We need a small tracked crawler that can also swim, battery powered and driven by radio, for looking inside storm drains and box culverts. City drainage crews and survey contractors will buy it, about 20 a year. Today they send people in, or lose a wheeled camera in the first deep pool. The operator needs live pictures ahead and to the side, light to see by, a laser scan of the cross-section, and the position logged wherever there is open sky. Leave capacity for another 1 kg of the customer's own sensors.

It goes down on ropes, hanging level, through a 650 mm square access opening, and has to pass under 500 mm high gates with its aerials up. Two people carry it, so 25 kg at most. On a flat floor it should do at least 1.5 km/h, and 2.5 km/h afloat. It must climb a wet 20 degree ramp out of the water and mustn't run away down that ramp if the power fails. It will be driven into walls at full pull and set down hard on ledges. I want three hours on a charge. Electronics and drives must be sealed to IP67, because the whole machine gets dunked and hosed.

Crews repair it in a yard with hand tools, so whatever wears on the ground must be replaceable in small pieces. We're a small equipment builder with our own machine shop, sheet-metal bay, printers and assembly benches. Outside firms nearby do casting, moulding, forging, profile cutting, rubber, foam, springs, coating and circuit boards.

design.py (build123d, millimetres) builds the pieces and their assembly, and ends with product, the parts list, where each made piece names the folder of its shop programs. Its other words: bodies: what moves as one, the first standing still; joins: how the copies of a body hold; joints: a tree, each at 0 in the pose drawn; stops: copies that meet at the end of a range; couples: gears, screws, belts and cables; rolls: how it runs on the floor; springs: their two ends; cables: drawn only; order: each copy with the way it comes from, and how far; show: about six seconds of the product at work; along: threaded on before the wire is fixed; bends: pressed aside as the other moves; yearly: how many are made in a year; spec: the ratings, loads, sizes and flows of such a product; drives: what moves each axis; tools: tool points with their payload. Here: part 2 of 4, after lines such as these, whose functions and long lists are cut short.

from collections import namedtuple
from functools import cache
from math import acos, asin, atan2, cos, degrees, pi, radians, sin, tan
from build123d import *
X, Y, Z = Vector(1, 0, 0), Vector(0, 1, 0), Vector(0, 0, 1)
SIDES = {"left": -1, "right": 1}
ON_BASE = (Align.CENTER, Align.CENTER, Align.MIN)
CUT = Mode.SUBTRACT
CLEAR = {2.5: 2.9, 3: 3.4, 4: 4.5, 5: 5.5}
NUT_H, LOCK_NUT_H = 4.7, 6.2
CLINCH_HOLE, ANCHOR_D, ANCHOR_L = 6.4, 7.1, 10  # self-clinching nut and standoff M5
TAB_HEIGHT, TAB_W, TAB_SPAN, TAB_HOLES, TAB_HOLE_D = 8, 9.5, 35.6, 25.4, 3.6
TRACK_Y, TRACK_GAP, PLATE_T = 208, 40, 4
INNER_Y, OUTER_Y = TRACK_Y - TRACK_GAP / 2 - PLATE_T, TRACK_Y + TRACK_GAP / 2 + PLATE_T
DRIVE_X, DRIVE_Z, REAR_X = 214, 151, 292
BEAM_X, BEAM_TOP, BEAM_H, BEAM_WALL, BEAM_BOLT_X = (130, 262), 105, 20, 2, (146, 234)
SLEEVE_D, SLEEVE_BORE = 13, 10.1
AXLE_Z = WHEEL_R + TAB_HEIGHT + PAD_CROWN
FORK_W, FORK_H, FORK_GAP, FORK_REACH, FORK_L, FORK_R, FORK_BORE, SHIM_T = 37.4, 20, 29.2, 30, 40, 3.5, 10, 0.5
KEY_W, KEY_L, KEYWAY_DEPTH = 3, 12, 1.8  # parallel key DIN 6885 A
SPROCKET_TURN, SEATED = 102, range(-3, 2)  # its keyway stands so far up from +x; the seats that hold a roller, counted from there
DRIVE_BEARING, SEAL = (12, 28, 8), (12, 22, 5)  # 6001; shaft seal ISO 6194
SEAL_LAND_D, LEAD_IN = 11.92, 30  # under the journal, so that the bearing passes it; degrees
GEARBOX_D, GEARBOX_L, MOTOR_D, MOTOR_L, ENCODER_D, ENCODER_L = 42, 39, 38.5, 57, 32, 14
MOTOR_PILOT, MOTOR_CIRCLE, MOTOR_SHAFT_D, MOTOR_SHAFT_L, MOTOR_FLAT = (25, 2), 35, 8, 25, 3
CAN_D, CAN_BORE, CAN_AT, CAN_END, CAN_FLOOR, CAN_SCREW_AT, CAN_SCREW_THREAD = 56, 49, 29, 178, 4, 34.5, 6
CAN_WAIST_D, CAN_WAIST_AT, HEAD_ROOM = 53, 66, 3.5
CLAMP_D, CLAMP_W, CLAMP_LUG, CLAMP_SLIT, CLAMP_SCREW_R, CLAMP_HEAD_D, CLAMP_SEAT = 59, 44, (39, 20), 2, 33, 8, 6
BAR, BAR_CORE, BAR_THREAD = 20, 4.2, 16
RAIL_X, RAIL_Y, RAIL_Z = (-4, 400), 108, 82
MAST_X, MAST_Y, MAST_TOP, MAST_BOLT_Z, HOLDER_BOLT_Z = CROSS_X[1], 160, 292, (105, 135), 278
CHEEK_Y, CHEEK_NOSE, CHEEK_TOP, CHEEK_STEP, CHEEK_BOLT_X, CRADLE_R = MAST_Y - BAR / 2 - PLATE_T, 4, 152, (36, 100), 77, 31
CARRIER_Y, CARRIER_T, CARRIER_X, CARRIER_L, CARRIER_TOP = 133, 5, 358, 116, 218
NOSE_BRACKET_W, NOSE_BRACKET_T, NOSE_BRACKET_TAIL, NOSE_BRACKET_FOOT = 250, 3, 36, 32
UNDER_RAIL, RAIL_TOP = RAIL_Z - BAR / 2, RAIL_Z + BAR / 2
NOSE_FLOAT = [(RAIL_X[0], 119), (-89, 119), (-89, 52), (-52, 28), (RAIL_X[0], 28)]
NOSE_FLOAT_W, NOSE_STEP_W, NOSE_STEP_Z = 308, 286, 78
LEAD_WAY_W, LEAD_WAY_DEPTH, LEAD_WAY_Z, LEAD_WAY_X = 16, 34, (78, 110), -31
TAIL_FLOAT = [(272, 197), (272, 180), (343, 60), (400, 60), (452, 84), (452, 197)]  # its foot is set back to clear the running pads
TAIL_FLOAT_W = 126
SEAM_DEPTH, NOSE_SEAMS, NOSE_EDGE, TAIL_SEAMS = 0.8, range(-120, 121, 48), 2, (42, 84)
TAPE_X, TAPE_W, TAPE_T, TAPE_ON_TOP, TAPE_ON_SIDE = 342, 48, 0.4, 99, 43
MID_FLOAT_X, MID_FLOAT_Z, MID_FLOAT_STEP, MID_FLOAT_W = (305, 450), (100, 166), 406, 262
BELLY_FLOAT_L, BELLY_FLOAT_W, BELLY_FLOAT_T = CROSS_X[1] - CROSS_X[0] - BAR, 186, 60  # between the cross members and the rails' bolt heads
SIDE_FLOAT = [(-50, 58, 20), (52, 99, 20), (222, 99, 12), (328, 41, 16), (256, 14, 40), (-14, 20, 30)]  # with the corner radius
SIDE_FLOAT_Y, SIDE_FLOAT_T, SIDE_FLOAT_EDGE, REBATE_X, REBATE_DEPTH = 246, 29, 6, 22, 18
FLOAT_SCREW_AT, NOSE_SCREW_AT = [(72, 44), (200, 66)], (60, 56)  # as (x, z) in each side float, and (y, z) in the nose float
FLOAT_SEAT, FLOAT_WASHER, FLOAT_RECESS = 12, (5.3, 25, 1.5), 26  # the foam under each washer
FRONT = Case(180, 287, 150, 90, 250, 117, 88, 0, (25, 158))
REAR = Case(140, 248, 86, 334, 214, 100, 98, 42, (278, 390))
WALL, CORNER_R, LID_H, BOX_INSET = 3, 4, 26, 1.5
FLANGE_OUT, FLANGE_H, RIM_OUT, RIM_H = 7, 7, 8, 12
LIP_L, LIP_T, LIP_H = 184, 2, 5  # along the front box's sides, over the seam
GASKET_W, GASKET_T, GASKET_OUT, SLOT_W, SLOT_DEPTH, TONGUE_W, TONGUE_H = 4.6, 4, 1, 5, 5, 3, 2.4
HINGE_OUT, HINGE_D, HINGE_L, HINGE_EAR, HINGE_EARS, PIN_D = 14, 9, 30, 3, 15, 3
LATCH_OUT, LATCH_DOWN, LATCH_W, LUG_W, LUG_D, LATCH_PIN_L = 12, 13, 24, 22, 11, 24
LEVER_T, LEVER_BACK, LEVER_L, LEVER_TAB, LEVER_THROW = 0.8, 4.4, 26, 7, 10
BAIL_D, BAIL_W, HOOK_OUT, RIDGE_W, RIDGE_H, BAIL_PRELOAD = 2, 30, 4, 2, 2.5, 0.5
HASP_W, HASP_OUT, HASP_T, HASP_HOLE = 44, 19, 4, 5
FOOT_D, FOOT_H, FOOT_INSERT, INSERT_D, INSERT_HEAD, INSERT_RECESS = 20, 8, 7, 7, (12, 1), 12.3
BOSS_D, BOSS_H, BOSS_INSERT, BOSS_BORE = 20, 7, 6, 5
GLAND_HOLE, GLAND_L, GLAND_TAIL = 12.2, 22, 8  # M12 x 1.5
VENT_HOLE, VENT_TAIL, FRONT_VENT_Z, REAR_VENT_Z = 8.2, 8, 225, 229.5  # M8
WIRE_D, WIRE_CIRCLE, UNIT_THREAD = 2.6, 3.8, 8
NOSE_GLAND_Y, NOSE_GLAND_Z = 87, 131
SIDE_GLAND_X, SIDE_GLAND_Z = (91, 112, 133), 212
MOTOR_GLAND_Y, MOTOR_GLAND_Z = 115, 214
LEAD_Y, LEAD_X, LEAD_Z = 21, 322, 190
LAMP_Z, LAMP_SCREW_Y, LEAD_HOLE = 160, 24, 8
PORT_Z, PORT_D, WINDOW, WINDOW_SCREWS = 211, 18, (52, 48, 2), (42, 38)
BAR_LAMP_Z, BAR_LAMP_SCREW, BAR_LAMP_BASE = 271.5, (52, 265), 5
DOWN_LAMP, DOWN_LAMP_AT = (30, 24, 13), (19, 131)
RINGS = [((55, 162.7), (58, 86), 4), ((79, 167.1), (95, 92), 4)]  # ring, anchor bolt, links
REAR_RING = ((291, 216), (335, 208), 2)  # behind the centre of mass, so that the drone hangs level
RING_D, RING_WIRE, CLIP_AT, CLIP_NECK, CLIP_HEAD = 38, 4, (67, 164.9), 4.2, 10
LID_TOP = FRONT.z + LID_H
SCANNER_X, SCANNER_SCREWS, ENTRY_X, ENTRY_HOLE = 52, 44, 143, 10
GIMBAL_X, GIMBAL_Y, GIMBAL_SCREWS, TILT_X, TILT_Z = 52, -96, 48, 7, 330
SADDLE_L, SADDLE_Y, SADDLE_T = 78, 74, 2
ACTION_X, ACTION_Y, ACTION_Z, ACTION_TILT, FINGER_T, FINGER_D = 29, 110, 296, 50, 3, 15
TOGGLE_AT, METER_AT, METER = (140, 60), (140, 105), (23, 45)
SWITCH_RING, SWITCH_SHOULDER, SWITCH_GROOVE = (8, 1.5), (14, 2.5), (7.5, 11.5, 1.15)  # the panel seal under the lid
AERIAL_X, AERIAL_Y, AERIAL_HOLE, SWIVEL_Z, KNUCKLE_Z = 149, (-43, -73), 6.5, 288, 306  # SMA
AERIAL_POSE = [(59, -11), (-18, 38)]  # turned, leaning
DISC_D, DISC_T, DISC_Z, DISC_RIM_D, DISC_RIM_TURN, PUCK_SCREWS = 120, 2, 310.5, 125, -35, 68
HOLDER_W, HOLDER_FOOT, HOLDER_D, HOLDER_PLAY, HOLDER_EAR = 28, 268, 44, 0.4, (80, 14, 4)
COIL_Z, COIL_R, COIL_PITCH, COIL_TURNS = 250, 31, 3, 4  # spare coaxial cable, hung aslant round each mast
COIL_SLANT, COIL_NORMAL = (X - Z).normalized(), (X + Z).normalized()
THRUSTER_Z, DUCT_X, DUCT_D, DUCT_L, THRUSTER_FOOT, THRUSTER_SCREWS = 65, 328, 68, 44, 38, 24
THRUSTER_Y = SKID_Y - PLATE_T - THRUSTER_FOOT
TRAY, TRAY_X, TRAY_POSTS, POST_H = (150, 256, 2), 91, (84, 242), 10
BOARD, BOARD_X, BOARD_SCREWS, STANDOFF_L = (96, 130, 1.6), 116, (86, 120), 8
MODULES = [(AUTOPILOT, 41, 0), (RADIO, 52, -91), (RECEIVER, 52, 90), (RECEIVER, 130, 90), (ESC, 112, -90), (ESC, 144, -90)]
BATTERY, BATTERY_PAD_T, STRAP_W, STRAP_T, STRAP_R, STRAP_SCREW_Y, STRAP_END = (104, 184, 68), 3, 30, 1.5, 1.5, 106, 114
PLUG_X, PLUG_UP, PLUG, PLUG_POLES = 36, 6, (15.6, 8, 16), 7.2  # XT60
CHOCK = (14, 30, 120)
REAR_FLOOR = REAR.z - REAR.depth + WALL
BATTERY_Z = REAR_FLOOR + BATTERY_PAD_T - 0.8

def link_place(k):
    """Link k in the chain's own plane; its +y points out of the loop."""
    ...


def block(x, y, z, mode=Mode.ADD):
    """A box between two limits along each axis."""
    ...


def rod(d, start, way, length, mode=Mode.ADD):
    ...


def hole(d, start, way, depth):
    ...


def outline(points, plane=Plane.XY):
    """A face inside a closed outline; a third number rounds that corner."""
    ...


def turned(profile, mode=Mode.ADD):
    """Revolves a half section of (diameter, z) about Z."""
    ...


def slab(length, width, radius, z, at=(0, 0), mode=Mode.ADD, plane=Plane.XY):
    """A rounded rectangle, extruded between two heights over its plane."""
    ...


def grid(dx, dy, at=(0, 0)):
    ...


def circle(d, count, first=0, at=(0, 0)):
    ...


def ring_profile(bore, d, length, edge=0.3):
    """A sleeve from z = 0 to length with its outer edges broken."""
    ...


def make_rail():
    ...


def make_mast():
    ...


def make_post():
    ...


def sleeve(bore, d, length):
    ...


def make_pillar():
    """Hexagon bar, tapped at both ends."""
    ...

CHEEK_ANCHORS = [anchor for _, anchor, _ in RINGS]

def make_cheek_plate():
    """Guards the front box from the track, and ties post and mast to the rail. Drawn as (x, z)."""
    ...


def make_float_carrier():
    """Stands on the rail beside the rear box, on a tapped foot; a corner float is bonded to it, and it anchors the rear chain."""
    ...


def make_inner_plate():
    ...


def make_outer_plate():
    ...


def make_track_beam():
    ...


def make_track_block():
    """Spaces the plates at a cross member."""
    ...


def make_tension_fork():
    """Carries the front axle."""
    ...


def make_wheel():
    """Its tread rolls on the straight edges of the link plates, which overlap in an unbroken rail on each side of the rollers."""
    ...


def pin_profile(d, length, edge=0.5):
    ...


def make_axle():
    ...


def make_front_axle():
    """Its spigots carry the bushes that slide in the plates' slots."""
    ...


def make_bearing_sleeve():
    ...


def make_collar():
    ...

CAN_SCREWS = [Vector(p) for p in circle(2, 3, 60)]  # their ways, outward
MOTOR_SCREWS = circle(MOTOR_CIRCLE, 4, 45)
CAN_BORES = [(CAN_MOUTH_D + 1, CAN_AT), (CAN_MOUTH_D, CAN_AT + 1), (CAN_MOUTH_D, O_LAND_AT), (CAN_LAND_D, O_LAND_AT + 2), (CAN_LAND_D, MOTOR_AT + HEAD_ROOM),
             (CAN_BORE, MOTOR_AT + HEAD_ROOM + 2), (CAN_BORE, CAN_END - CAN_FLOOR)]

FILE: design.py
def make_motor_can():
    """Pushed straight on over the leads and the O-ring up to the housing's shoulder, and held by three screws on its wet side."""
    with BuildPart() as part:
        turned([*CAN_BORES, (0, CAN_END - CAN_FLOOR), (0, CAN_END), (CAN_WAIST_D - 2, CAN_END), (CAN_WAIST_D, CAN_END - 1), (CAN_WAIST_D, CAN_WAIST_AT + 3),
                (CAN_D, CAN_WAIST_AT), (CAN_D, CAN_AT + 0.3), (CAN_D - 0.6, CAN_AT)])
        for way in CAN_SCREWS:
            hole(CLEAR[3], Z * CAN_SCREW_AT, way, CAN_D)
    return part.part


CLAMP_SCREWS = [(CLAMP_SCREW_R, s * CLAMP_W / 4) for s in (-1, 1)]
CLAMP_BORE = CAN_WAIST_D + 0.1


def clamp_outline():
    """A ring, drawn out along its tangents to a lug at +x."""
    tip = Vector(CLAMP_LUG[0], CLAMP_LUG[1] / 2)
    touch = (tip.normalized() * CLAMP_D / 2).rotate(Axis.Z, degrees(acos(CLAMP_D / 2 / tip.length)))
    with BuildSketch() as sketch:
        Circle(CLAMP_D / 2)
        add(outline([(touch.X, touch.Y), (touch.X, -touch.Y), (tip.X, -tip.Y, 2), (tip.X, tip.Y, 2)]))
    return sketch.sketch


def make_can_clamp():
    """A slit collar over the closed ends of both cans: it makes one beam of the two drives, held at each end by an inner plate."""
    with BuildPart() as part:
        extrude(clamp_outline(), CLAMP_W / 2, both=True)
        hole(CLAMP_BORE, (0, 0, -CLAMP_W / 2), Z, CLAMP_W)
        chamfer(part.edges().filter_by(GeomType.CIRCLE).filter_by(lambda edge: abs(2 * edge.radius - CLAMP_BORE) < 0.01), 0.5)
        for x, z in CLAMP_SCREWS:
            hole(CLAMP_HEAD_D, (x, CLAMP_SEAT, z), Y, CLAMP_D)
            hole(CLEAR[4], (x, 0, z), Y, CLAMP_SEAT)
            hole(4, (x, 0, z), -Y, CLAMP_D)
        block((0, CLAMP_LUG[0]), (-CLAMP_SLIT / 2, CLAMP_SLIT / 2), (-CLAMP_W, CLAMP_W), CUT)
    return part.part


def make_gearmotor():
    with BuildPart() as part:
        rod(GEARBOX_D, (0, 0, 0), Z, GEARBOX_L)
        rod(MOTOR_D, (0, 0, GEARBOX_L), Z, MOTOR_L)
        rod(ENCODER_D, (0, 0, GEARBOX_L + MOTOR_L), Z, ENCODER_L)
        rod(MOTOR_PILOT[0], (0, 0, 0), -Z, MOTOR_PILOT[1])
        hole(MOTOR_SHAFT_D + 0.05, (0, 0, -MOTOR_PILOT[1]), Z, 14)
        for x, y in MOTOR_SCREWS:
            hole(4, (x, y, 0), Z, 8)
    return part.part


def make_gearmotor_shaft():
    with BuildPart() as part:
        rod(MOTOR_SHAFT_D, (0, 0, -MOTOR_SHAFT_L), Z, MOTOR_SHAFT_L + 11.9)
        block((MOTOR_FLAT, MOTOR_SHAFT_D), (-4, 4), (-MOTOR_SHAFT_L, -8), CUT)
    return part.part


def make_key():
    with BuildPart() as part:
        with BuildSketch(Plane.YZ):
            SlotOverall(KEY_L, KEY_W, rotation=90)
        extrude(amount=KEY_W)
    return part.part


def make_shaft_seal():
    """Its back lies on z = 0; the open side and the main lip face +z."""
    bore, (_, d, width) = SEAL_LAND_D, SEAL
    with BuildPart() as part:
        turned([(d, 0), (d, width), (d - 3, width), (d - 3, 1.5), (bore + 3, 1.5), (bore + 3, width - 0.5), (bore + 1.5, width - 0.5), (bore, 3.5), (bore + 1, 2), (bore, 0.5), (bore + 1, 0)])
    return part.part


# ---------------------------------------------------------------- floats

def seam(start, way, length, up):
    """A 90 degree groove along way, in a face that looks up."""
    extrude(outline([(-SEAM_DEPTH, 0), (0, -SEAM_DEPTH), (SEAM_DEPTH, 0)], Plane(start, x_dir=up.cross(way), z_dir=way)), length, mode=CUT)


def make_nose_float():
    (back, top), (front, _) = NOSE_FLOAT[:2]
    with BuildPart() as part:
        extrude(outline(NOSE_FLOAT, Plane.XZ), NOSE_FLOAT_W / 2, both=True)
        for s in (-1, 1):
            block((front, back), (s * NOSE_STEP_W / 2, s * NOSE_FLOAT_W / 2), (NOSE_STEP_Z, top), CUT)
            with BuildSketch(Plane.YZ.offset(back)):
                with Locations((s * NOSE_GLAND_Y, sum(LEAD_WAY_Z) / 2)):
                    SlotOverall(LEAD_WAY_Z[1] - LEAD_WAY_Z[0], LEAD_WAY_W, rotation=90)
            extrude(amount=-LEAD_WAY_DEPTH, mode=CUT)
            hole(LEAD_HOLE, (LEAD_WAY_X, s * NOSE_GLAND_Y, top), -Z, top - sum(LEAD_WAY_Z) / 2)
        fillet(part.faces().sort_by(Axis.Z)[-1].outer_wire().edges().sort_by(Axis.X)[:-1], NOSE_EDGE)
        for y in NOSE_SEAMS:
            seam((front, y, top), X, back - front, Z)
        seam((front, -NOSE_FLOAT_W / 2, NOSE_STEP_Z), Y, NOSE_FLOAT_W, -X)
        for s in (-1, 1):
            hole(CLEAR[5], (back, s * NOSE_SCREW_AT[0], NOSE_SCREW_AT[1]), -X, FLOAT_SEAT)
            hole(FLOAT_RECESS, (back - FLOAT_SEAT, s * NOSE_SCREW_AT[0], NOSE_SCREW_AT[1]), -X, back - front)
    return part.part


def make_tail_float():
    (front, top), (back, _) = TAIL_FLOAT[0], TAIL_FLOAT[-1]
    with BuildPart() as part:
        extrude(outline(TAIL_FLOAT), TAIL_FLOAT_W)
        for z in TAIL_SEAMS:
            seam((front, top, z), X, back - front, Y)
    return part.part


def make_float_tape():
    """A strip over the tail float's upper outer edge, about that edge."""
    with BuildPart() as part:
        extrude(outline([(0, 0), (0, -TAPE_ON_SIDE), (TAPE_T, -TAPE_ON_SIDE), (TAPE_T, TAPE_T), (-TAPE_ON_TOP, TAPE_T), (-TAPE_ON_TOP, 0)], Plane.YZ), TAPE_W / 2, both=True)
    return part.part


def make_middle_float():
    with BuildPart() as part:
        block(MID_FLOAT_X, (-MID_FLOAT_W / 2, MID_FLOAT_W / 2), MID_FLOAT_Z)
        block((MID_FLOAT_X[0], MID_FLOAT_STEP), (-MID_FLOAT_W, MID_FLOAT_W), (REAR.z - REAR.depth, MID_FLOAT_Z[1]), CUT)
        for s in (-1, 1):
            hole(FOOT_D + 2, (REAR.feet_x[1], s * RAIL_Y, MID_FLOAT_Z[0]), Z, MID_FLOAT_Z[1])
    return part.part


def make_belly_float():
    """Bears up against the front box's floor."""
    with BuildPart() as part:
        Box(BELLY_FLOAT_L, BELLY_FLOAT_W, BELLY_FLOAT_T)
    return part.part


def side_float(s):
    """Drawn as (x, z), rising from the guard toward s; rebated over the guard's nose."""
    with BuildPart() as part:
        extrude(outline(SIDE_FLOAT), SIDE_FLOAT_T)
        fillet(part.edges().group_by(Axis.Z)[-1], SIDE_FLOAT_EDGE)
        block((SIDE_FLOAT[0][0], REBATE_X), (0, BEAM_TOP), (0, REBATE_DEPTH), CUT)
        for x, z in FLOAT_SCREW_AT:
            hole(CLEAR[5], (x, z, 0), Z, FLOAT_SEAT)
            hole(FLOAT_RECESS, (x, z, FLOAT_SEAT), Z, SIDE_FLOAT_T)
        if s < 0:
            mirror(about=Plane.XY, mode=Mode.REPLACE)
    return part.part


def make_left_side_float():
    return side_float(1)


def make_right_side_float():
    return side_float(-1)


# ---------------------------------------------------------------- boxes: stock moulded enclosures, drilled to drawing

def band(case, out, z, mode=Mode.ADD):
    """The lid's outline, grown by out, between two heights."""
    slab(case.length + 2 * out, case.width + 2 * out, max(CORNER_R + out, 1), z, mode=mode)


def hasp(case, z):
    x, y = -case.length / 2, case.hasp_y
    extrude(outline([(x, y - HASP_W / 2 - 6), (x, y + HASP_W / 2 + 6), (x - HASP_OUT, y + HASP_W / 2 - 6, 3), (x - HASP_OUT, y - HASP_W / 2 + 6, 3)], Plane.XY.offset(z)), HASP_T)
    hole(HASP_HOLE, (x - HASP_OUT + 6, y, z), Z, HASP_T)


def pin_holes(case):
    """Where the hinge and latch pins lie, as (x, y, z, length)."""
    return [(x, s * y, z, length) for x, y, z, length in ((case.length / 2 + HINGE_OUT, case.hinge_y, 0, HINGE_L), (-case.length / 2 - LATCH_OUT, case.latch_y, -LATCH_DOWN, LUG_W)) for s in (-1, 1)]


def box_shell(case):
    """A tub with a plain floor, a tongued rim, hinge knuckles and latch lugs."""
    back, floor = case.length / 2, -case.depth
    with BuildPart() as part:
        band(case, -BOX_INSET, (floor, 0))
        fillet(part.edges().group_by(Axis.Z)[0], 2)
        band(case, RIM_OUT, (-RIM_H, 0))
        chamfer(part.edges().group_by(Axis.Z)[-1], 1)
        band(case, GASKET_OUT + TONGUE_W / 2, (0, TONGUE_H))
        band(case, GASKET_OUT - TONGUE_W / 2, (0, TONGUE_H), CUT)
        hasp(case, -HASP_T)
        for s in (-1, 1):
            y = s * case.hinge_y
            rod(HINGE_D, (back + HINGE_OUT, y - HINGE_L / 2, 0), Y, HINGE_L)
            extrude(outline([(back + RIM_OUT - 1, -RIM_H), (back + HINGE_OUT + 3, -3), (back + HINGE_OUT, -1), (back + RIM_OUT - 1, -1)], Plane.XZ.offset(-y)), HINGE_L / 2, both=True)
            for ear in (y - HINGE_EARS / 2, y + HINGE_EARS / 2):
                block((back + RIM_OUT, back + 2 * HINGE_OUT), (ear - HINGE_EAR / 2 - 0.4, ear + HINGE_EAR / 2 + 0.4), (-RIM_H, RIM_H), CUT)
            y = s * case.latch_y
            rod(LUG_D, (-back - LATCH_OUT, y - LUG_W / 2, -LATCH_DOWN), Y, LUG_W)
            block((-back - LATCH_OUT, -back + WALL), (y - LUG_W / 2, y + LUG_W / 2), (-LATCH_DOWN, -LATCH_DOWN + LUG_D / 2))
            face, foot = -back - LATCH_OUT - LEVER_BACK, BAIL_D - LATCH_DOWN - LEVER_THROW  # the lever's stop; the bail's ends sweep past its chamfer
            extrude(outline([(face, -LATCH_DOWN), (face, foot + 1.5), (face + 1.5, foot), (WALL - back, foot), (WALL - back, -LATCH_DOWN)], Plane.XZ.offset(-y)), LUG_W / 2, both=True)
            for rib in (y - BAIL_W / 2 - 4, y + BAIL_W / 2 + 2):
                block((-back - RIM_OUT + 2, -back + WALL), (rib, rib + 2), (-LATCH_DOWN - LEVER_L + 5, -RIM_H))
        band(case, -BOX_INSET - WALL, (floor + WALL, TONGUE_H), CUT)
        for x, y, z, length in pin_holes(case):
            hole(PIN_D - 0.05, (x, y - length / 2, z), Y, length)
    return part.part


def make_foot_pad():
    """Cemented under a box's floor, for a headed insert."""
    with BuildPart() as part:
        turned(ring_profile(INSERT_D, FOOT_D, FOOT_H))
        hole(INSERT_RECESS, (0, 0, 0), Z, INSERT_HEAD[1])
    return part.part


def make_floor_pad():
    """Cemented onto a box's floor, for an insert of the tray or of the battery's strap."""
    return sleeve(BOSS_BORE, BOSS_D, BOSS_H)


FRONT_WALL, BACK_WALL, SIDE_WALL = FRONT.x - FRONT.length / 2 + BOX_INSET, FRONT.x + FRONT.length / 2 - BOX_INSET, FRONT.width / 2 - BOX_INSET
FRONT_PLACE, REAR_PLACE = Location((FRONT.x, 0, FRONT.z)), Location((REAR.x, 0, REAR.z), (0, 0, 180))
FRONT_GLANDS = ([(Vector(FRONT_WALL, s * NOSE_GLAND_Y, NOSE_GLAND_Z), -X) for s in (-1, 1)] + [(Vector(x, -SIDE_WALL, SIDE_GLAND_Z), -Y) for x in SIDE_GLAND_X]
                + [(Vector(SIDE_GLAND_X[2], SIDE_WALL, SIDE_GLAND_Z), Y)]
                + [(Vector(BACK_WALL, s * LEAD_Y, LEAD_Z), X) for s in (-1, 1)])
MOTOR_GLANDS = [(Vector(BACK_WALL, s * MOTOR_GLAND_Y, MOTOR_GLAND_Z), X) for s in (-1, 1)]
REAR_GLANDS = [(Vector(LEAD_X, s * LEAD_Y, REAR.z + LID_H), Z) for s in (-1, 1)]
VENTS = [(Vector(SIDE_GLAND_X[0], SIDE_WALL, FRONT_VENT_Z), Y), (Vector(REAR.x - REAR.length / 2, 0, REAR_VENT_Z), -X)]
LAMP_SCREWS = [(s * LAMP_SCREW_Y, LAMP_Z) for s in (-1, 1)]
PORT_SCREWS = grid(*WINDOW_SCREWS, (0, PORT_Z))
TRAY_POST_AT = grid(*TRAY_POSTS, (TRAY_X, 0))


def make_front_box():
    origin = FRONT_PLACE.position
    with BuildPart() as part:
        add(box_shell(FRONT))
        for s in (-1, 1):
            lip = FRONT.width / 2 + FLANGE_OUT + 0.5
            block((-LIP_L / 2, LIP_L / 2), (s * lip, s * (lip + LIP_T)), (-RIM_H, LIP_H))
        for at, way in FRONT_GLANDS + MOTOR_GLANDS:
            hole(GLAND_HOLE, at - origin, -way, WALL)
        hole(VENT_HOLE, VENTS[0][0] - origin, -Y, WALL)
        for d, (y, z) in [(PORT_D, (0, PORT_Z)), (LEAD_HOLE, (0, LAMP_Z))] + [(CLEAR[3], p) for p in LAMP_SCREWS + PORT_SCREWS]:
            hole(d, Vector(FRONT_WALL, y, z) - origin, X, WALL)
    return part.part


def make_rear_box():
    return box_shell(REAR)


EAR_HOLE = PIN_D + 0.1


def lid_shell(case):
    """A cap with a grooved flange, two ears at each hinge and a ridge for each latch."""
    back = case.length / 2
    with BuildPart() as part:
        band(case, 0, (0, LID_H))
        fillet(part.edges().group_by(Axis.Z)[-1], 1.5)
        band(case, FLANGE_OUT, (0, FLANGE_H))
        hasp(case, 0)
        for s in (-1, 1):
            for y in (s * case.hinge_y - HINGE_EARS / 2, s * case.hinge_y + HINGE_EARS / 2):
                rod(HINGE_D, (back + HINGE_OUT, y - HINGE_EAR / 2, 0), Y, HINGE_EAR)
                extrude(outline([(back - 1, 0.5), (back + HINGE_OUT, 0.5), (back + HINGE_OUT + 2.5, 3.5), (back + 3, FLANGE_H + 8), (back - 1, FLANGE_H + 8)], Plane.XZ.offset(-y)), HINGE_EAR / 2, both=True)
                hole(EAR_HOLE, (back + HINGE_OUT, y - HINGE_EAR / 2, 0), Y, HINGE_EAR)
            block((-back - FLANGE_OUT, -back - FLANGE_OUT + RIDGE_W), (s * case.latch_y - LATCH_W / 2, s * case.latch_y + LATCH_W / 2), (FLANGE_H, FLANGE_H + RIDGE_H))
        band(case, -WALL, (0, LID_H - WALL), CUT)
        extrude(gasket_outline(case, SLOT_W), SLOT_DEPTH, mode=CUT)
    return part.part


def gasket_outline(case, width):
    with BuildSketch() as sketch:
        for out, mode in ((GASKET_OUT + width / 2, Mode.ADD), (GASKET_OUT - width / 2, CUT)):
            RectangleRounded(case.length + 2 * out, case.width + 2 * out, CORNER_R + out, mode=mode)
    return sketch.sketch


SCANNER_HOLES, GIMBAL_HOLES = grid(SCANNER_SCREWS, SCANNER_SCREWS), circle(GIMBAL_SCREWS, 3)
LID_SCREWS = [(SCANNER_X + x, y) for x, y in SCANNER_HOLES] + [(GIMBAL_X + x, GIMBAL_Y + y) for x, y in GIMBAL_HOLES]


def make_front_lid():
    holes = [(CLEAR[3], p) for p in LID_SCREWS] + [(AERIAL_HOLE, (AERIAL_X, y)) for y in AERIAL_Y] + [(LEAD_HOLE, (GIMBAL_X, GIMBAL_Y)), (ENTRY_HOLE, (ENTRY_X, 0)), (6.2, TOGGLE_AT)]
    with BuildPart() as part:
        add(lid_shell(FRONT))
        for d, (x, y) in holes:
            hole(d, (x - FRONT.x, y, LID_H), -Z, WALL)
        slab(METER[0] + 0.4, METER[1] + 0.4, 0.5, (LID_H - WALL, LID_H), (METER_AT[0] - FRONT.x, METER_AT[1]), CUT)
        for d, y in ((CLEAR[3], -BAR_LAMP_SCREW[0]), (LEAD_HOLE, 0), (CLEAR[3], BAR_LAMP_SCREW[0])):
            hole(d, (-FRONT.length / 2, y, BAR_LAMP_SCREW[1] - FRONT.z), X, WALL)
    return part.part


def make_rear_lid():
    with BuildPart() as part:
        add(lid_shell(REAR))
        for s in (-1, 1):
            hole(GLAND_HOLE, (REAR.x - LEAD_X, s * LEAD_Y, LID_H), -Z, WALL)
        hole(VENT_HOLE, (REAR.length / 2, 0, REAR_VENT_Z - REAR.z), -X, WALL)
    return part.part


def gasket(case):
    with BuildPart() as part:
        extrude(gasket_outline(case, GASKET_W), GASKET_T)
    return part.part


def make_front_gasket():
    return gasket(FRONT)


def make_rear_gasket():
    return gasket(REAR)


def make_latch_lever():
    """About its pin. Shut, the bail's pull passes 2.5 inboard of the pin and holds it on its stop."""
    back, face = -LEVER_BACK, -LEVER_BACK - LEVER_T
    with BuildPart() as part:
        extrude(outline([(face, -4.5), (face, -LEVER_L + 6), (3, -LEVER_L + 8, 2), (3.4, 3.4, 3.3), (-2.4, 3.4, 3.3)], Plane.XZ), LATCH_W / 2, both=True)
        block((face, 4), (LEVER_T - LATCH_W / 2, LATCH_W / 2 - LEVER_T), (-LEVER_L, 4), CUT)
        extrude(outline([(s * y, z, *r) for s in (1, -1) for y, z, *r in ((LATCH_W / 2, -4.5), (LATCH_W / 2, -LEVER_L, 3), (LATCH_W / 2 - 4.5, -LEVER_L, 1), (LATCH_W / 2 - 4.5, -LEVER_L - LEVER_TAB, 4))[::s]],
                        Plane.YZ.offset(face)), back - face)
        hole(PIN_D + 0.1, (0, -LATCH_W / 2, 0), Y, LATCH_W)
        hole(BAIL_D + 0.1, (0, -LATCH_W / 2, -LEVER_THROW), Y, LATCH_W)
    return part.part


def make_latch_bail():
    """Spring wire, about its ends in the lever; it hooks behind the lid's ridge, and is drawn into the flange by its preload."""
    hook, top = LATCH_OUT - HOOK_OUT, LEVER_THROW + LATCH_DOWN + FLANGE_H + BAIL_D / 2 - BAIL_PRELOAD
    half = [(0, LATCH_W / 2 - 3, 0), (0, BAIL_W / 2, 0), (0, BAIL_W / 2, top), (hook, BAIL_W / 2, top)]
    with BuildPart() as part:
        with BuildLine() as bail:
            FilletPolyline(*half, *[(x, -y, z) for x, y, z in reversed(half)], radius=2)
        with BuildSketch(Plane(half[0], z_dir=Y)):
            Circle(BAIL_D / 2)
        sweep(path=bail.line)
    return part.part


def make_window():
    with BuildPart() as part:
        with BuildSketch():
            RectangleRounded(*WINDOW[:2], 3)
            with Locations(*grid(*WINDOW_SCREWS)):
                Circle(CLEAR[3] / 2, mode=CUT)
        extrude(amount=WINDOW[2])
    return part.part


def make_camera_saddle():
    """Caps the lid's front right corner, about that corner of the lid's top."""
    wide, skirt = FRONT.width / 2 - SADDLE_Y, LID_H - FLANGE_H - 0.5
    with BuildPart() as part:
        extrude(outline([(-SADDLE_T, -wide), (SADDLE_L, -wide), (SADDLE_L, SADDLE_T), (-SADDLE_T, SADDLE_T, CORNER_R + SADDLE_T)], Plane.XY.offset(-skirt)), skirt + SADDLE_T)
        fillet(part.edges().group_by(Axis.Z)[-1], 1)
        slab(FRONT.length, FRONT.width, CORNER_R, (-LID_H, 0), (FRONT.length / 2, -FRONT.width / 2), CUT)
    return part.part


CHAIN_OUT = ANCHOR_L + RING_WIRE / 2  # from the inner face of the plate that anchors it


def make_ring_clip():
    """Parks the lowering rings on the wall."""
    reach = CHEEK_Y + CHAIN_OUT - SIDE_WALL
    with BuildPart() as part:
        slab(13, 13, 1.5, (0, 3))
        turned([(0, 3), (10, 3), (7, reach - RING_WIRE), (CLIP_NECK, reach - RING_WIRE), (CLIP_NECK, reach + RING_WIRE), (CLIP_HEAD, reach + RING_WIRE),
                (CLIP_HEAD, reach + 2 * RING_WIRE, 1), (0, reach + 2 * RING_WIRE)])
    return part.part


def ring_chains(rings):
    with BuildPart() as part:
        for ring, anchor, count in rings:
            with Locations(ring):
                Torus(RING_D / 2 - RING_WIRE / 2, RING_WIRE / 2)
            way = Vector(anchor) - Vector(ring)
            step = (way.length - RING_D / 2 + 2.6 + RING_WIRE - 0.4) / count
            with BuildPart(mode=Mode.PRIVATE) as link:
                with BuildSketch(Plane.XY.offset(-RING_WIRE / 2)):
                    SlotOverall(step + 2 * RING_WIRE - 0.4, 5.2 + 2 * RING_WIRE)
                    SlotOverall(step - 0.4, 5.2, mode=CUT)
                extrude(amount=RING_WIRE)
                chamfer(link.edges().filter_by(Plane.XY), 0.5)
            for k in range(count):
                centre = Vector(anchor) - way.normalized() * ((k + 0.5) * step - 2.8)
                add(Plane(centre, x_dir=way, z_dir=way.cross(Z) if k % 2 else Z) * link.part)
    return part.part


def make_lowering_chain():
    return ring_chains(RINGS)


def make_rear_chain():
    return ring_chains([REAR_RING])


# ---------------------------------------------------------------- masts

def make_disc_holder():
    """A cap on the mast that flares out under the disc; z = 0 is its top."""
    foot, (ear_l, ear_w, ear_t) = HOLDER_FOOT - DISC_Z, HOLDER_EAR
    with BuildPart() as part:
        slab(HOLDER_W, HOLDER_W, 3, (foot, 0))
        turned([(0, 0), (HOLDER_D, 0), (HOLDER_D, -16), (HOLDER_W + 6, -23), (0, -23)])
        with BuildSketch():
            SlotOverall(ear_l, ear_w)
            with GridLocations(PUCK_SCREWS, 0, 2, 1):
                Circle(CLEAR[4] / 2, mode=CUT)
        extrude(amount=-ear_t)
        slab(BAR + HOLDER_PLAY, BAR + HOLDER_PLAY, 0.5, (foot, MAST_TOP - DISC_Z), mode=CUT)
        hole(CLEAR[5], (0, -HOLDER_W / 2, HOLDER_BOLT_Z - DISC_Z), Y, HOLDER_W)
    return part.part


def make_ground_disc():
    with BuildPart() as part:
        with BuildSketch():
            Circle(DISC_D / 2)
            with GridLocations(PUCK_SCREWS, 0, 2, 1):
                Circle(CLEAR[4] / 2, mode=CUT)
        extrude(amount=DISC_T)
    return part.part


def make_disc_rim():
    inner = DISC_D - 10
    with BuildPart() as part:
        turned([(inner, 0), (inner, -2), (DISC_RIM_D, -2, 2.5), (DISC_RIM_D, DISC_T + 2, 2.5), (inner, DISC_T + 2), (inner, DISC_T), (DISC_D, DISC_T), (DISC_D, 0)])
        block((0, DISC_RIM_D), (-0.6, 0.6), (-DISC_T, 3 * DISC_T), CUT)  # where its ends meet
    return part.part


def make_satellite_antenna():
    with BuildPart() as part:
        slab(60, 60, 15, (0, 14))
        with BuildSketch(Plane.XY.offset(14)):
            RectangleRounded(53, 53, 13)
        extrude(amount=8, taper=10)
        fillet(part.edges().group_by(Axis.Z)[-1], 2)
        slab(38, 38, 7, (21.7, 22), mode=CUT)
        extrude(outline([(-47, 0, 7), (-24, -20), (24, -20), (47, 0, 7), (24, 20), (-24, 20)]), 6)
        for s in (-1, 1):
            hole(CLEAR[4], (s * PUCK_SCREWS / 2, 0, 0), Z, 6)
            hole(8.4, (s * PUCK_SCREWS / 2, 0, 6), Z, 20)
    return part.part


def make_cable_tie():
    with BuildPart() as part:
        slab(HOLDER_W + 2.4, HOLDER_W + 2.4, 4.2, (0, 3.6))
        block((-HOLDER_W / 2 - 6, -HOLDER_W / 2), (-3, 3), (-0.7, 4.3))
        slab(HOLDER_W, HOLDER_W, 3, (-1, 5), mode=CUT)
    return part.part


def make_coil_tie():
    with BuildPart() as part:
        slab(13, 6.4, 3, (-1.8, 1.8))
        block((-2.5, 2.5), (2.2, 7), (-2.5, 2.5))
        slab(11, 4.4, 2, (-3, 3), mode=CUT)
    return part.part


# ---------------------------------------------------------------- inside the boxes

MODULE_SCREWS = [(x, y + s * module.screws / 2) for module, x, y in MODULES for s in (-1, 1)]
BOARD_HOLES, BOARD_POSTS = grid(*BOARD_SCREWS), grid(*BOARD_SCREWS, (BOARD_X, 0))
STANDOFF_D, PORT_PITCH, PORT_H = 4.2, 14, 2


def make_tray():
    with BuildPart() as part:
        with BuildSketch():
            RectangleRounded(*TRAY[:2], 8)
            for d, places in ((CLEAR[4], TRAY_POST_AT), (CLEAR[3], MODULE_SCREWS), (STANDOFF_D, BOARD_POSTS)):
                with Locations(*[(x - TRAY_X, y) for x, y in places]):
                    Circle(d / 2, mode=CUT)
        extrude(amount=TRAY[2])
    return part.part


def make_power_board():
    with BuildPart() as part:
        with BuildSketch():
            Rectangle(*BOARD[:2])
            with Locations(*BOARD_HOLES):
                Circle(3.2 / 2, mode=CUT)
        extrude(amount=BOARD[2])
    return part.part

def make_module(module):
    """A cased electronics unit with two rows of keyed sockets on top and two M3 threads below."""
    with BuildPart() as part:
        slab(module.length, module.width, 3, (0, module.height))
        chamfer(part.edges().group_by(Axis.Z)[-1], 1)
        with Locations((0, 0, module.height)):
            with GridLocations(module.length / 2, PORT_PITCH, 2, module.width // 16):
                Box(5, 10, PORT_H, align=ON_BASE)
        for s in (-1, 1):
            hole(3, (0, s * module.screws / 2, 0), Z, 6)
    return part.part


def make_rubber_post():
    with BuildPart() as part:
        turned([(0, -5), (4, -5), (4, 0), (11, 0), (11, 1), (9, POST_H / 2), (11, POST_H - 1), (11, POST_H), (4, POST_H), (4, POST_H - 5), (0, POST_H - 5)])
    return part.part


def make_battery():
    with BuildPart() as part:
        slab(*BATTERY[:2], 6, (0, BATTERY[2]))
        fillet(part.edges().group_by(Axis.Z)[-1], 3)
        block((PLUG_X, PLUG_X + PLUG[2] - 4), (-PLUG[0] / 2 - 2, PLUG[0] / 2 + 2), (BATTERY[2], BATTERY[2] + 2 * PLUG_UP))
        extrude(plug_outline(Plane((PLUG_X, 0, BATTERY[2] + PLUG_UP), x_dir=Y, z_dir=X)), PLUG[2] / 2, mode=CUT)
    return part.part


def plug_outline(plane, tight=0):
    """Two cut corners key it."""
    half, high = PLUG[0] / 2 + tight, PLUG[1] / 2 + tight
    return outline([(-half, -high), (half - 2.5, -high), (half, 2.5 - high), (half, high - 2.5), (half - 2.5, high), (-half, high)], plane)


def make_battery_plug():
    with BuildPart() as part:
        extrude(plug_outline(Plane.YZ, 0.02), PLUG[2] / 2, both=True)
    return part.part


def make_battery_pad():
    with BuildPart() as part:
        slab(BATTERY[0] - 2, BATTERY[1], 6, (0, BATTERY_PAD_T))
    return part.part


def make_battery_chock():
    with BuildPart() as part:
        Box(*CHOCK)
    return part.part


STRAP_RISE, STRAP_INNER = BATTERY_Z + BATTERY[2] - REAR_FLOOR - BOSS_H, BATTERY[1] / 2 + 0.5


def make_battery_strap():
    """A hat section along x that stands on z = 0."""
    t, r = STRAP_T, STRAP_R
    half = [(STRAP_INNER, STRAP_RISE, r), (STRAP_INNER, 0, r + t), (STRAP_END, 0), (STRAP_END, t), (STRAP_INNER + t, t, r), (STRAP_INNER + t, STRAP_RISE + t, r + t)]
    with BuildPart() as part:
        extrude(outline(half + [(-p[0], *p[1:]) for p in reversed(half)], Plane.XZ), STRAP_W / 2, both=True)
        for s in (-1, 1):
            hole(CLEAR[4], (s * STRAP_SCREW_Y, 0, 0), Z, t)
    return part.part


# ---------------------------------------------------------------- bought cameras, lamps, sensors and thrusters

SCANNER_PLUG = 42


def make_scanner():
    with BuildPart() as part:
        slab(68, 68, 20, (0, 17))
        chamfer(part.edges().group_by(Axis.Z)[-1], 2)
        with Locations((0, 0, 11)):
            with PolarLocations(41, 4, 45):  # a notch in each corner
                Box(10, 14, 6, align=ON_BASE, mode=CUT)
        turned([(0, 17), (62, 17), (62, 35), (64, 35), (64, 38), (61, 39.5), (56, 39.5), (56, 38), (51, 38), (51, 39.5), (0, 39.5)])
        rod(9, (32, 0, 8), X, SCANNER_PLUG - 32)
        for x, y in SCANNER_HOLES:
            hole(3, (x, y, 0), Z, UNIT_THREAD)
    return part.part


def make_cable_entry():
    with BuildPart() as part:
        turned([(0, -WALL), (ENTRY_HOLE - 0.2, -WALL), (ENTRY_HOLE - 0.2, 0), (27, 0), (27, 2), (20, 4), (0, 4)])
        hole(4, (0, 0, -WALL), Z, 10)
    return part.part


TILT_AT, YOKE_W = (TILT_X - GIMBAL_X, TILT_Z - LID_TOP), 12


def make_gimbal_base():
    x, z = TILT_AT
    with BuildPart() as part:
        turned([(0, 0), (68, 0), (68, 4), (65, 5), (68, 7), (68, 11), (58, 15), (55, 15), (54, 14.3), (53, 15), (0, 15.5)])
        with Locations((0, 0, 7)):
            with PolarLocations(39, 12, 15):
                Cylinder(8, 10, align=ON_BASE, mode=CUT)
        extrude(outline([(x + 12, 0), (x + 24, 0), (x + 24, z - 16, 8), (x + 8, z + 5, 4), (x - 5, z + 5, 4), (x - 5, z - 5, 4), (x + 12, z - 14, 6)], Plane.XZ), YOKE_W / 2, both=True)
        extrude(outline([(x + 10, 0), (x + 26, 0), (x + 24, 20, 4), (x + 10, 20, 4)], Plane.XZ), 11, both=True)
        rod(15, (x + 8, -9, 9), Y, 18)
        rod(5, (x, -YOKE_W, z), Y, 2 * YOKE_W)
        for px, py in GIMBAL_HOLES:
            hole(3, (px, py, 0), Z, UNIT_THREAD)
    return part.part


def make_gimbal_head():
    """About its tilt axis; it looks along -x."""
    with BuildPart() as part:
        slab(50, 64, 15, (-13, -1), plane=Plane.YZ)
        chamfer(part.edges().group_by(Axis.X)[0], 3)
        slab(48, 62, 20, (-1, 0), plane=Plane.YZ)
        slab(56, 66, 25, (0, 12), plane=Plane.YZ)
        fillet(part.edges().group_by(Axis.X)[-1], 4)
        extrude(outline([(-22, 37), (-22, 34), (-12, 33), (-12, 20), (-3, 20), (-3, 37, 4)], Plane.XZ), 16, both=True)
        extrude(outline([(-34, -25), (-31, -25), (-29, -29), (-12, -29), (-12, -20), (-6, -20), (-6, -32), (-32, -32)], Plane.XZ), 14, both=True)
        slab(28, 50, 5, (-14, -13), plane=Plane.YZ)
        hole(14, (-14, 0, 4), X, 0.6)  # the lens
        extrude(outline([(-7.5, 40), (20, 40), (20, -40), (-10, -40), (-7.5, -20)], Plane.XZ), YOKE_W / 2 + 0.4, both=True, mode=CUT)
        hole(5.1, (0, -YOKE_W - 0.1, 0), Y, 2 * YOKE_W + 0.2)
    return part.part


MOUNT_W = 5 * FINGER_T


def make_action_mount():
    """Three fingers on an adhesive foot, about the hinge."""
    foot = LID_TOP + SADDLE_T - ACTION_Z
    with BuildPart() as part:
        slab(20, 20, 3, (foot, foot + 3))
        with BuildSketch(Plane.XZ):
            Circle(FINGER_D / 2)
            Rectangle(FINGER_D, -foot, align=(Align.CENTER, Align.MAX))
            Circle(5.2 / 2, mode=CUT)
        extrude(amount=MOUNT_W / 2, both=True)
        for s in (-1, 1):
            block((-FINGER_D, FINGER_D), (s * FINGER_T / 2, s * 1.5 * FINGER_T), (foot + 7, FINGER_D), CUT)
    return part.part


def make_action_camera():
    """About its hinge; it looks along -x."""
    foot, high, wide, deep = 11, 48, 71, 28
    with BuildPart() as part:
        slab(wide, high, 7, (-deep / 2, deep / 2), (0, foot + high / 2), plane=Plane.YZ)
        fillet(part.edges().group_by(Axis.X)[0] + part.edges().group_by(Axis.X)[-1], 2.5)
        slab(31, 31, 6, (-deep / 2 - 6, -deep / 2 + 3), (-19.5, foot + high - 16), plane=Plane.YZ)
        slab(26, 26, 4, (-deep / 2 - 6, -deep / 2 - 5.5), (-19.5, foot + high - 16), CUT, Plane.YZ)
        slab(27, 29, 2, (-deep / 2, -deep / 2 + 0.4), (16, foot + high - 19), CUT, Plane.YZ)
        slab(58, 38, 3, (deep / 2 - 0.4, deep / 2), (0, foot + high / 2), CUT, Plane.YZ)
        slab(13, 13, 4, (foot + high - 1, foot + high + 1), (0, 18))
        for side, door, middle in ((1, (20, 26), 19), (-1, (21, 32), high / 2)):  # seams of the button's panel and of the battery's door
            slab(*door, 3, (side * (wide / 2 - 0.5), side * wide / 2), (0, foot + middle), CUT, Plane.XZ)
            slab(door[0] - 1.2, door[1] - 1.2, 2.4, (side * (wide / 2 - 0.5), side * wide / 2), (0, foot + middle), plane=Plane.XZ)
        slab(12, 12, 3, (wide / 2 - 1, wide / 2 + 0.8), (0, foot + 17), plane=Plane.XZ)
        for s in (-1, 1):
            with BuildSketch(Plane.XZ.offset(s * FINGER_T)):
                Circle(FINGER_D / 2)
                Rectangle(FINGER_D, foot + 1, align=(Align.CENTER, Align.MIN))
                Circle(5.2 / 2, mode=CUT)
            extrude(amount=FINGER_T / 2, both=True)
    return part.part


def make_thumbscrew():
    with BuildPart() as part:
        turned([(0, -20), (5, -20), (5, 0), (9, 0), (11, 31), (0, 31)])
        with BuildSketch(Plane.XY.offset(30)):
            Circle(6.5)
            with PolarLocations(5, 3):
                SlotOverall(14, 5)
        extrude(amount=11)
    return part.part


BAR_LAMP_HOLES = [(s * BAR_LAMP_SCREW[0], BAR_LAMP_SCREW[1] - BAR_LAMP_Z) for s in (-1, 1)]


def make_bar_lamp():
    """Its base, with the back on z = 0 and the head of a lens screw at each end."""
    with BuildPart() as part:
        with BuildSketch():
            SlotOverall(144, 28)
        extrude(amount=BAR_LAMP_BASE)
        for s in (-1, 1):
            with Locations((s * 69, 0, BAR_LAMP_BASE)):
                Cone(2.2, 1.4, 1.5, align=ON_BASE)
        for x, y in BAR_LAMP_HOLES:
            hole(3, (x, y, 0), Z, BAR_LAMP_BASE)
    return part.part


def make_bar_lens():
    with BuildPart() as part:
        with BuildSketch():
            SlotOverall(133, 25)
        extrude(amount=9)
        fillet(part.edges().group_by(Axis.Z)[-1], 8)
        for x, y in BAR_LAMP_HOLES:
            hole(CLEAR[3], (x, y, 0), Z, UNIT_THREAD - BAR_LAMP_BASE)
    return part.part


TWIN_Y, TWIN_D, TWIN_SEAT = 37, 19, 14


def make_lamp_camera():
    """A lens between two lamps; its back lies on z = 0."""
    with BuildPart() as part:
        with BuildSketch() as body:
            Rectangle(112, 46)
            chamfer(body.vertices(), 11)
        extrude(amount=20, taper=5)
        for s in (-1, 1):
            with BuildSketch(Plane.XY.offset(20)):
                with Locations((s * (TWIN_Y - 2), 0)):
                    RectangleRounded(31, 33, 8)
            extrude(amount=TWIN_SEAT - 20, taper=40, mode=CUT)
            for y in (-13.2, -15.2):  # slits under each lamp
                slab(20, 1, 0.4, (TWIN_SEAT, 20), (s * (TWIN_Y - 2), y), CUT)
            hole(3, (s * LAMP_SCREW_Y, 0, 0), Z, UNIT_THREAD)
        turned([(0, 20), (20, 20), (17, 25), (12, 25), (12, 23.5), (0, 24.5)])
    return part.part


def make_lamp_lens():
    with BuildPart() as part:
        turned([(0, 0), (TWIN_D, 0), (TWIN_D, 3), (TWIN_D - 6, 4.5), (0, 5)])
    return part.part


def make_port_camera():
    """Its plate lies inside the wall on z = 0, and takes the window's screws."""
    with BuildPart() as part:
        slab(50, 46, 3, (-5, 0))
        slab(28, 28, 3, (-24, -5))
        turned([(0, 0), (16, 0), (16, 2.5), (10, 2.5), (10, 1.5), (0, 2)])
        for x, y in grid(*WINDOW_SCREWS):
            hole(3, (x, y, 0), -Z, 5)
    return part.part


def make_down_lamp():
    with BuildPart() as part:
        slab(*DOWN_LAMP[:2], 5, (-DOWN_LAMP[2], 0))
        fillet(part.edges().group_by(Axis.Z)[0], 4)
    return part.part


def make_voltmeter():
    with BuildPart() as part:
        slab(METER[0] + 4, METER[1] + 4, 1.5, (0, 2.5))
        slab(*METER, 0.5, (-15, 0))
        slab(METER[0] - 7, METER[1] - 9, 1, (2, 2.5), mode=CUT)
    return part.part


def make_toggle_switch():
    """Its shoulder presses an O-ring against the lid's underside."""
    (inner, outer, deep), back = SWITCH_GROOVE, -WALL - SWITCH_SHOULDER[1]
    with BuildPart() as part:
        block((-6.5, 6.5), (-4, 4), (-13, back))
        turned([(0, back), (SWITCH_SHOULDER[0], back), (SWITCH_SHOULDER[0], -WALL), (outer, -WALL), (outer, -WALL - deep), (inner, -WALL - deep), (inner, -WALL), (0, -WALL)])
        block((-5, 5), (-0.4, 0.4), (-18.1, -13))
        turned([(0, -WALL), (6, -WALL), (6, 5), (2.7, 5), (3.2, 13.5), (2, 14.7), (0, 14.7)])
    return part.part


SMA_D, SMA_NUT = 6.35, 2.5


def make_aerial_socket():
    with BuildPart() as part:
        turned([(0, -12), (4, -12), (4, -WALL - 2), (10, -WALL - 2), (10, -WALL), (SMA_D, -WALL), (SMA_D, 8), (0, 8)])
    return part.part


def make_aerial_plug():
    top = SWIVEL_Z - LID_TOP - SMA_NUT
    with BuildPart() as part:
        turned([(SMA_D, 0), (10, 0), (10, top), (5, top), (5, top + 6), (0, top + 6), (0, 7), (SMA_D, 7)])
    return part.part


def make_aerial_stem():
    """Swivels on its plug."""
    top = KNUCKLE_Z - SWIVEL_Z
    with BuildPart() as part:
        turned([(5.1, 0), (10, 0), (10, top - 8), (9, top - 6), (0, top - 6), (0, 6.1), (5.1, 6.1)])
        block((-3.5, 3.5), (-1.5, 1.5), (top - 7, top))
        rod(7, (0, -1.5, top), Y, 3)
    return part.part


def make_aerial_blade():
    """About its knuckle."""
    with BuildPart() as part:
        extrude(outline([(-5, -3.5, 2), (5, -3.5, 2), (5, 5.2), (9, 6.2, 2), (8, 133, 6), (-8, 133, 6), (-9, 6.2, 2), (-5, 5.2)], Plane.XZ), 5, both=True)
        extrude(outline([(-5, -4), (5, -4), (5, 30), (2, 134), (-2, 134), (-5, 30)], Plane.YZ), 12, both=True, mode=Mode.INTERSECT)
        block((-7, 7), (-1.55, 1.55), (-4, 3.55), CUT)
    return part.part


POD_D, POD_NOSE, POD_END = 30, -58, -6


def make_thruster():
    """Duct, struts and motor pod along z, about the duct's middle; its foot points to +x."""
    with BuildPart() as part:
        turned([(DUCT_D - 4, -DUCT_L / 2), (DUCT_D, 2 - DUCT_L / 2), (DUCT_D, 6), (DUCT_D - 4, DUCT_L / 2), (DUCT_D - 7, DUCT_L / 2), (DUCT_D - 7, 6 - DUCT_L / 2)])
        turned([(0, POD_NOSE), (POD_D - 8, POD_NOSE, 6), (POD_D, POD_NOSE + 18, 20), (POD_D, POD_END), (0, POD_END)])
        with Locations((0, 0, -13)):
            with PolarLocations(DUCT_D / 4 + 6, 4):
                Box(DUCT_D / 2 - 16, 2.5, 10)
        block((DUCT_D / 2 - 3, THRUSTER_FOOT), (-7, 7), (-18, 18))
        hole(5.05, (0, 0, POD_END), -Z, 16)
        for s in (-1, 1):
            hole(4, (THRUSTER_FOOT, 0, s * THRUSTER_SCREWS / 2), -X, 6.8)
    return part.part


def make_propeller():
    with BuildPart() as blade:
        with BuildSketch(Plane((17.5, 0, 4), x_dir=X, z_dir=Z.rotate(Axis.X, 32))):
            Ellipse(11.5, 10.5)
        extrude(amount=0.8, both=True)
    with BuildPart() as part:
        turned([(0, POD_END - 15.9), (5, POD_END - 15.9), (5, POD_END + 0.5), (POD_D - 6, POD_END + 0.5), (POD_D - 8, 12), (6, 22), (0, 22)])
        with PolarLocations(0, 3):
            add(blade.part)
    return part.part


# ---------------------------------------------------------------- standard parts

def cap_screw(d, length):
    """ISO 4762"""
    head = {2.5: 4.5, 3: 5.5, 4: 7, 5: 8.5}[d]
    return screw(d, length, [(head, 0), (head, 0.9 * d), (0.9 * head, d), (0, d)], d)


def button_screw(d, length):
    """ISO 7380"""
    head, high = 1.9 * d, 0.55 * d
    return screw(d, length, [(head, 0), (head, 0.15 * high), (0.9 * head, 0.4 * high), (0.68 * head, 0.78 * high), (0.4 * head, high), (0, high)], high)


def flange_screw(length):
    """ISO 7380-2, M5; its flange bridges the extrusion's slot."""
    return screw(5, length, [(11.8, 0), (11.8, 0.8), (8.6, 1), (6.5, 2.2), (3.8, 2.75), (0, 2.75)], 2.75)


def sunk_screw(d, length):
    """ISO 10642"""
    return screw(d, length, [(d, -0.62 * d), (2.24 * d, 0), (0, 0)], 0)


def set_screw(d, length):
    """ISO 4026"""
    return screw(d, length, [(0, 0)], 0)


def threaded_rod(d, length):
    """DIN 976"""
    with BuildPart() as part:
        turned([(0, -length), (0.76 * d, -length), (d, 0.12 * d - length), (d, 0), (0, 0)])
    return part.part


def screw(d, length, head, top):
    with BuildPart() as part:
        turned([(0, -length), (0.76 * d, -length), (d, 0.12 * d - length), *([] if head[0][0] == d else [(d, 0)]), *head])
        with BuildSketch(Plane.XY.offset(top)):
            RegularPolygon(0.28 * d, 6, major_radius=False)
        extrude(amount=-0.4 * d, mode=CUT)
    return part.part


def hexagon(flats, height, bore=0, extra=None):
    """A nut or a bolt's head, with a turned collar, dome or shank."""
    with BuildPart() as part:
        with BuildSketch():
            RegularPolygon(flats / 2, 6, major_radius=False)
            if bore:
                Circle(bore / 2, mode=CUT)
        extrude(amount=height)
        if extra:
            turned(extra)
    return part.part


def lock_nut(d):
    """ISO 10511"""
    flats, body, high = {4: (7, 3.2, 5), 5: (8, NUT_H, LOCK_NUT_H)}[d]
    return hexagon(flats, body, d, [(d, body), (0.94 * flats, body), (0.8 * flats, high), (d, high)])


SLOT_NUT = [(2.9, -0.3), (2.9, -1.8), (5, -1.8), (5, -3.4), (2.9, -5.4)]


def make_slot_nut():
    """For a 6 mm slot along x, under the extrusion's face at z = 0."""
    with BuildPart() as part:
        extrude(outline(SLOT_NUT + [(-y, z) for y, z in reversed(SLOT_NUT)], Plane.YZ), 6, both=True)
        hole(5, (0, 0, 0), -Z, 6)
    return part.part


def make_clinch_nut():
    with BuildPart() as part:
        turned([(5, -0.9), (CLINCH_HOLE, -0.9), (CLINCH_HOLE, 0), (8.7, 0), (8.7, 2), (5, 2)])
    return part.part


def make_foot_insert():
    """Its head bridges the rail's slot and bears on what it is screwed to, so that the screw can't draw it out."""
    with BuildPart() as part:
        turned([(5, 0), (INSERT_HEAD[0], 0), INSERT_HEAD, (INSERT_D, INSERT_HEAD[1]), (INSERT_D, FOOT_INSERT), (5, FOOT_INSERT)])
    return part.part


def make_vent():
    """A membrane under a cap, with an O-ring in its hexagon."""
    return hexagon(12, 3, extra=[(0, -VENT_TAIL), (8, -VENT_TAIL), (8, 4), (11, 4), (11, 7, 1), (0, 7)])


def tube(bore, d, z0, z1):
    with BuildPart() as part:
        turned([(bore, z0), (d, z0), (d, z1), (bore, z1)])
    return part.part


def bearing_rings(bore, d, width):
    race = bore + 0.32 * (d - bore)
    return tube(bore, race, 0, width), tube(race, d, 0, width)


def dowel(d, length):
    """ISO 2338"""
    with BuildPart() as part:
        turned([(p[0], p[1] + length / 2) for p in pin_profile(d, length, 0.3)])
    return part.part


def sealing_ring(bore, cord):
    """ISO 3601"""
    with BuildPart() as part:
        Torus((bore + cord) / 2, cord / 2)
    return part.part


def gland(ways):
    """M12 x 1.5, with its insert drawn open; ways: (diameter, x, y). Tightened, it closes on its cables"""
    with BuildPart() as part:
        add(hexagon(15, 3.5))
        turned([(0, -GLAND_TAIL), (12, -GLAND_TAIL), (12, 5.5), (16.7, 5.5), (16.7, 16), (15.9, 17.1), (12, GLAND_L), (0, GLAND_L)])
        for d, x, y in ways:
            hole(d, (x, y, -GLAND_TAIL), Z, GLAND_TAIL + GLAND_L)
    return part.part


WIRE_WAYS = circle(WIRE_CIRCLE, 3, 30)


def make_gland():
    return gland([(6.5, 0, 0)])


def make_triple_gland():
    return gland([(WIRE_D + 0.2, x, y) for x, y in WIRE_WAYS])


# ---------------------------------------------------------------- places

def at(point, way, x_dir=None):
    """Local z along way."""
    return Location(Plane(point, x_dir=x_dir, z_dir=way))


def upright(y):
    """For a piece drawn as (x, z): it rises from y toward -y."""
    return Location((0, y, 0), (90, 0, 0))


def plate(s, y, thickness=PLATE_T):
    """The same on side s, with its inboard face y from the middle."""
    return upright(s * (y + thickness / 2) + thickness / 2)


def outward(s, x, y, z):
    return at((x, s * y, z), s * Y, X)


def inward(s, x, y, z):
    return at((x, s * y, z), -s * Y, X)


def on_axle(s, x, offset):
    return outward(s, x, TRACK_Y + offset, AXLE_Z)


def on_jack(s, x):
    return at((x, s * TRACK_Y, AXLE_Z), X)


def in_drive(s, along=0, turn=90):
    """On the drive's axis, along inboard of the inner plate, with local x turned that far up from +x."""
    return at((DRIVE_X, s * (INNER_Y - along), DRIVE_Z), -s * Y, (cos(radians(turn)), 0, sin(radians(turn))))


def on_shaft(s, along=0):
    return in_drive(s, along, SPROCKET_TURN)


def on_nose(y, z, out=0):
    """On the front box's front wall, facing forward."""
    return at((FRONT_WALL - out, y, z), -X, -Y)


def on_lid(x, y, up=0):
    return Location((x, y, LID_TOP + up))


def thruster_place(s):
    return at((DUCT_X, s * THRUSTER_Y, THRUSTER_Z), X, s * Y)


def pad_place(s, k):
    return upright(s * TRACK_Y) * link_place(k) * at((0, TAB_HEIGHT, 0), Y, Z)


def on_side(s, x, y=0, z=0):
    """For a piece whose +y points outboard."""
    return Location((x, s * y, z), (0, 0, 90 - 90 * s))


S = list(SIDES.values())
FLIP = Rotation(180, 0, 0)
CASES = [(FRONT, FRONT_PLACE), (REAR, REAR_PLACE)]
FEET = [(x, s * RAIL_Y, case.z - case.depth - FOOT_H) for case in (FRONT, REAR) for x in case.feet_x for s in S]
LATCHES = [place * Pos(-case.length / 2 - LATCH_OUT, s * case.latch_y, -LATCH_DOWN) for case, place in CASES for s in S]
HINGES = [place * Pos(case.length / 2 + HINGE_OUT, s * case.hinge_y, 0) for case, place in CASES for s in S]
GLANDS = FRONT_GLANDS + REAR_GLANDS + MOTOR_GLANDS
AERIALS = [on_lid(AERIAL_X, y) * Rotation(0, 0, turn) for y, (turn, _) in zip(AERIAL_Y, AERIAL_POSE)]
KNUCKLES = [place * Location((0, 0, KNUCKLE_Z - LID_TOP), (0, lean, 0)) for place, (_, lean) in zip(AERIALS, AERIAL_POSE)]
BAILS = [place * Pos(0, 0, -LEVER_THROW) for place in LATCHES]
PLUG_AT = Vector(REAR.x + PLUG_X, 0, BATTERY_Z + BATTERY[2] + PLUG_UP)
CLAMP_PLACE = upright(0) * Pos(DRIVE_X, DRIVE_Z)

UNDER_FEET = [Pos(x, y, UNDER_RAIL - NOSE_BRACKET_T * (x == FRONT.feet_x[0])) * FLIP for x, y, _ in FEET]
ANCHORS = [(x, CHEEK_Y, z) for x, z in CHEEK_ANCHORS] + [(REAR_RING[1][0], CARRIER_Y, REAR_RING[1][1])]
STRAP_Z = REAR_FLOOR + BOSS_H
FLOAT_PLACES = ([outward(s, x, SIDE_FLOAT_Y + FLOAT_SEAT, z) for s in S for x, z in FLOAT_SCREW_AT]
                + [at((RAIL_X[0] - FLOAT_SEAT, s * NOSE_SCREW_AT[0], NOSE_SCREW_AT[1]), -X) for s in S])
COIL_TIES = [at(Vector(MAST_X, s * MAST_Y, COIL_Z) + out * COIL_R + COIL_NORMAL * COIL_PITCH / 4, COIL_NORMAL.cross(out), COIL_NORMAL) for s in S for out in (-COIL_SLANT, s * Y)]

if __name__ == "__main__":
    rail, mast, post, pillar, slot_nut = make_rail(), make_mast(), make_post(), make_pillar(), make_slot_nut()
    cheek, carrier, clinch_nut = make_cheek_plate(), make_float_carrier(), make_clinch_nut()
    inner_plate, outer_plate, beam, track_block = make_inner_plate(), make_outer_plate(), make_track_beam(), make_track_block()
    fork, wheel, axle, front_axle = make_tension_fork(), make_wheel(), make_axle(), make_front_axle()
    bearing_sleeve, collar, shim = make_bearing_sleeve(), make_collar(), tube(SLEEVE_BORE, SLEEVE_D, 0, SHIM_T)
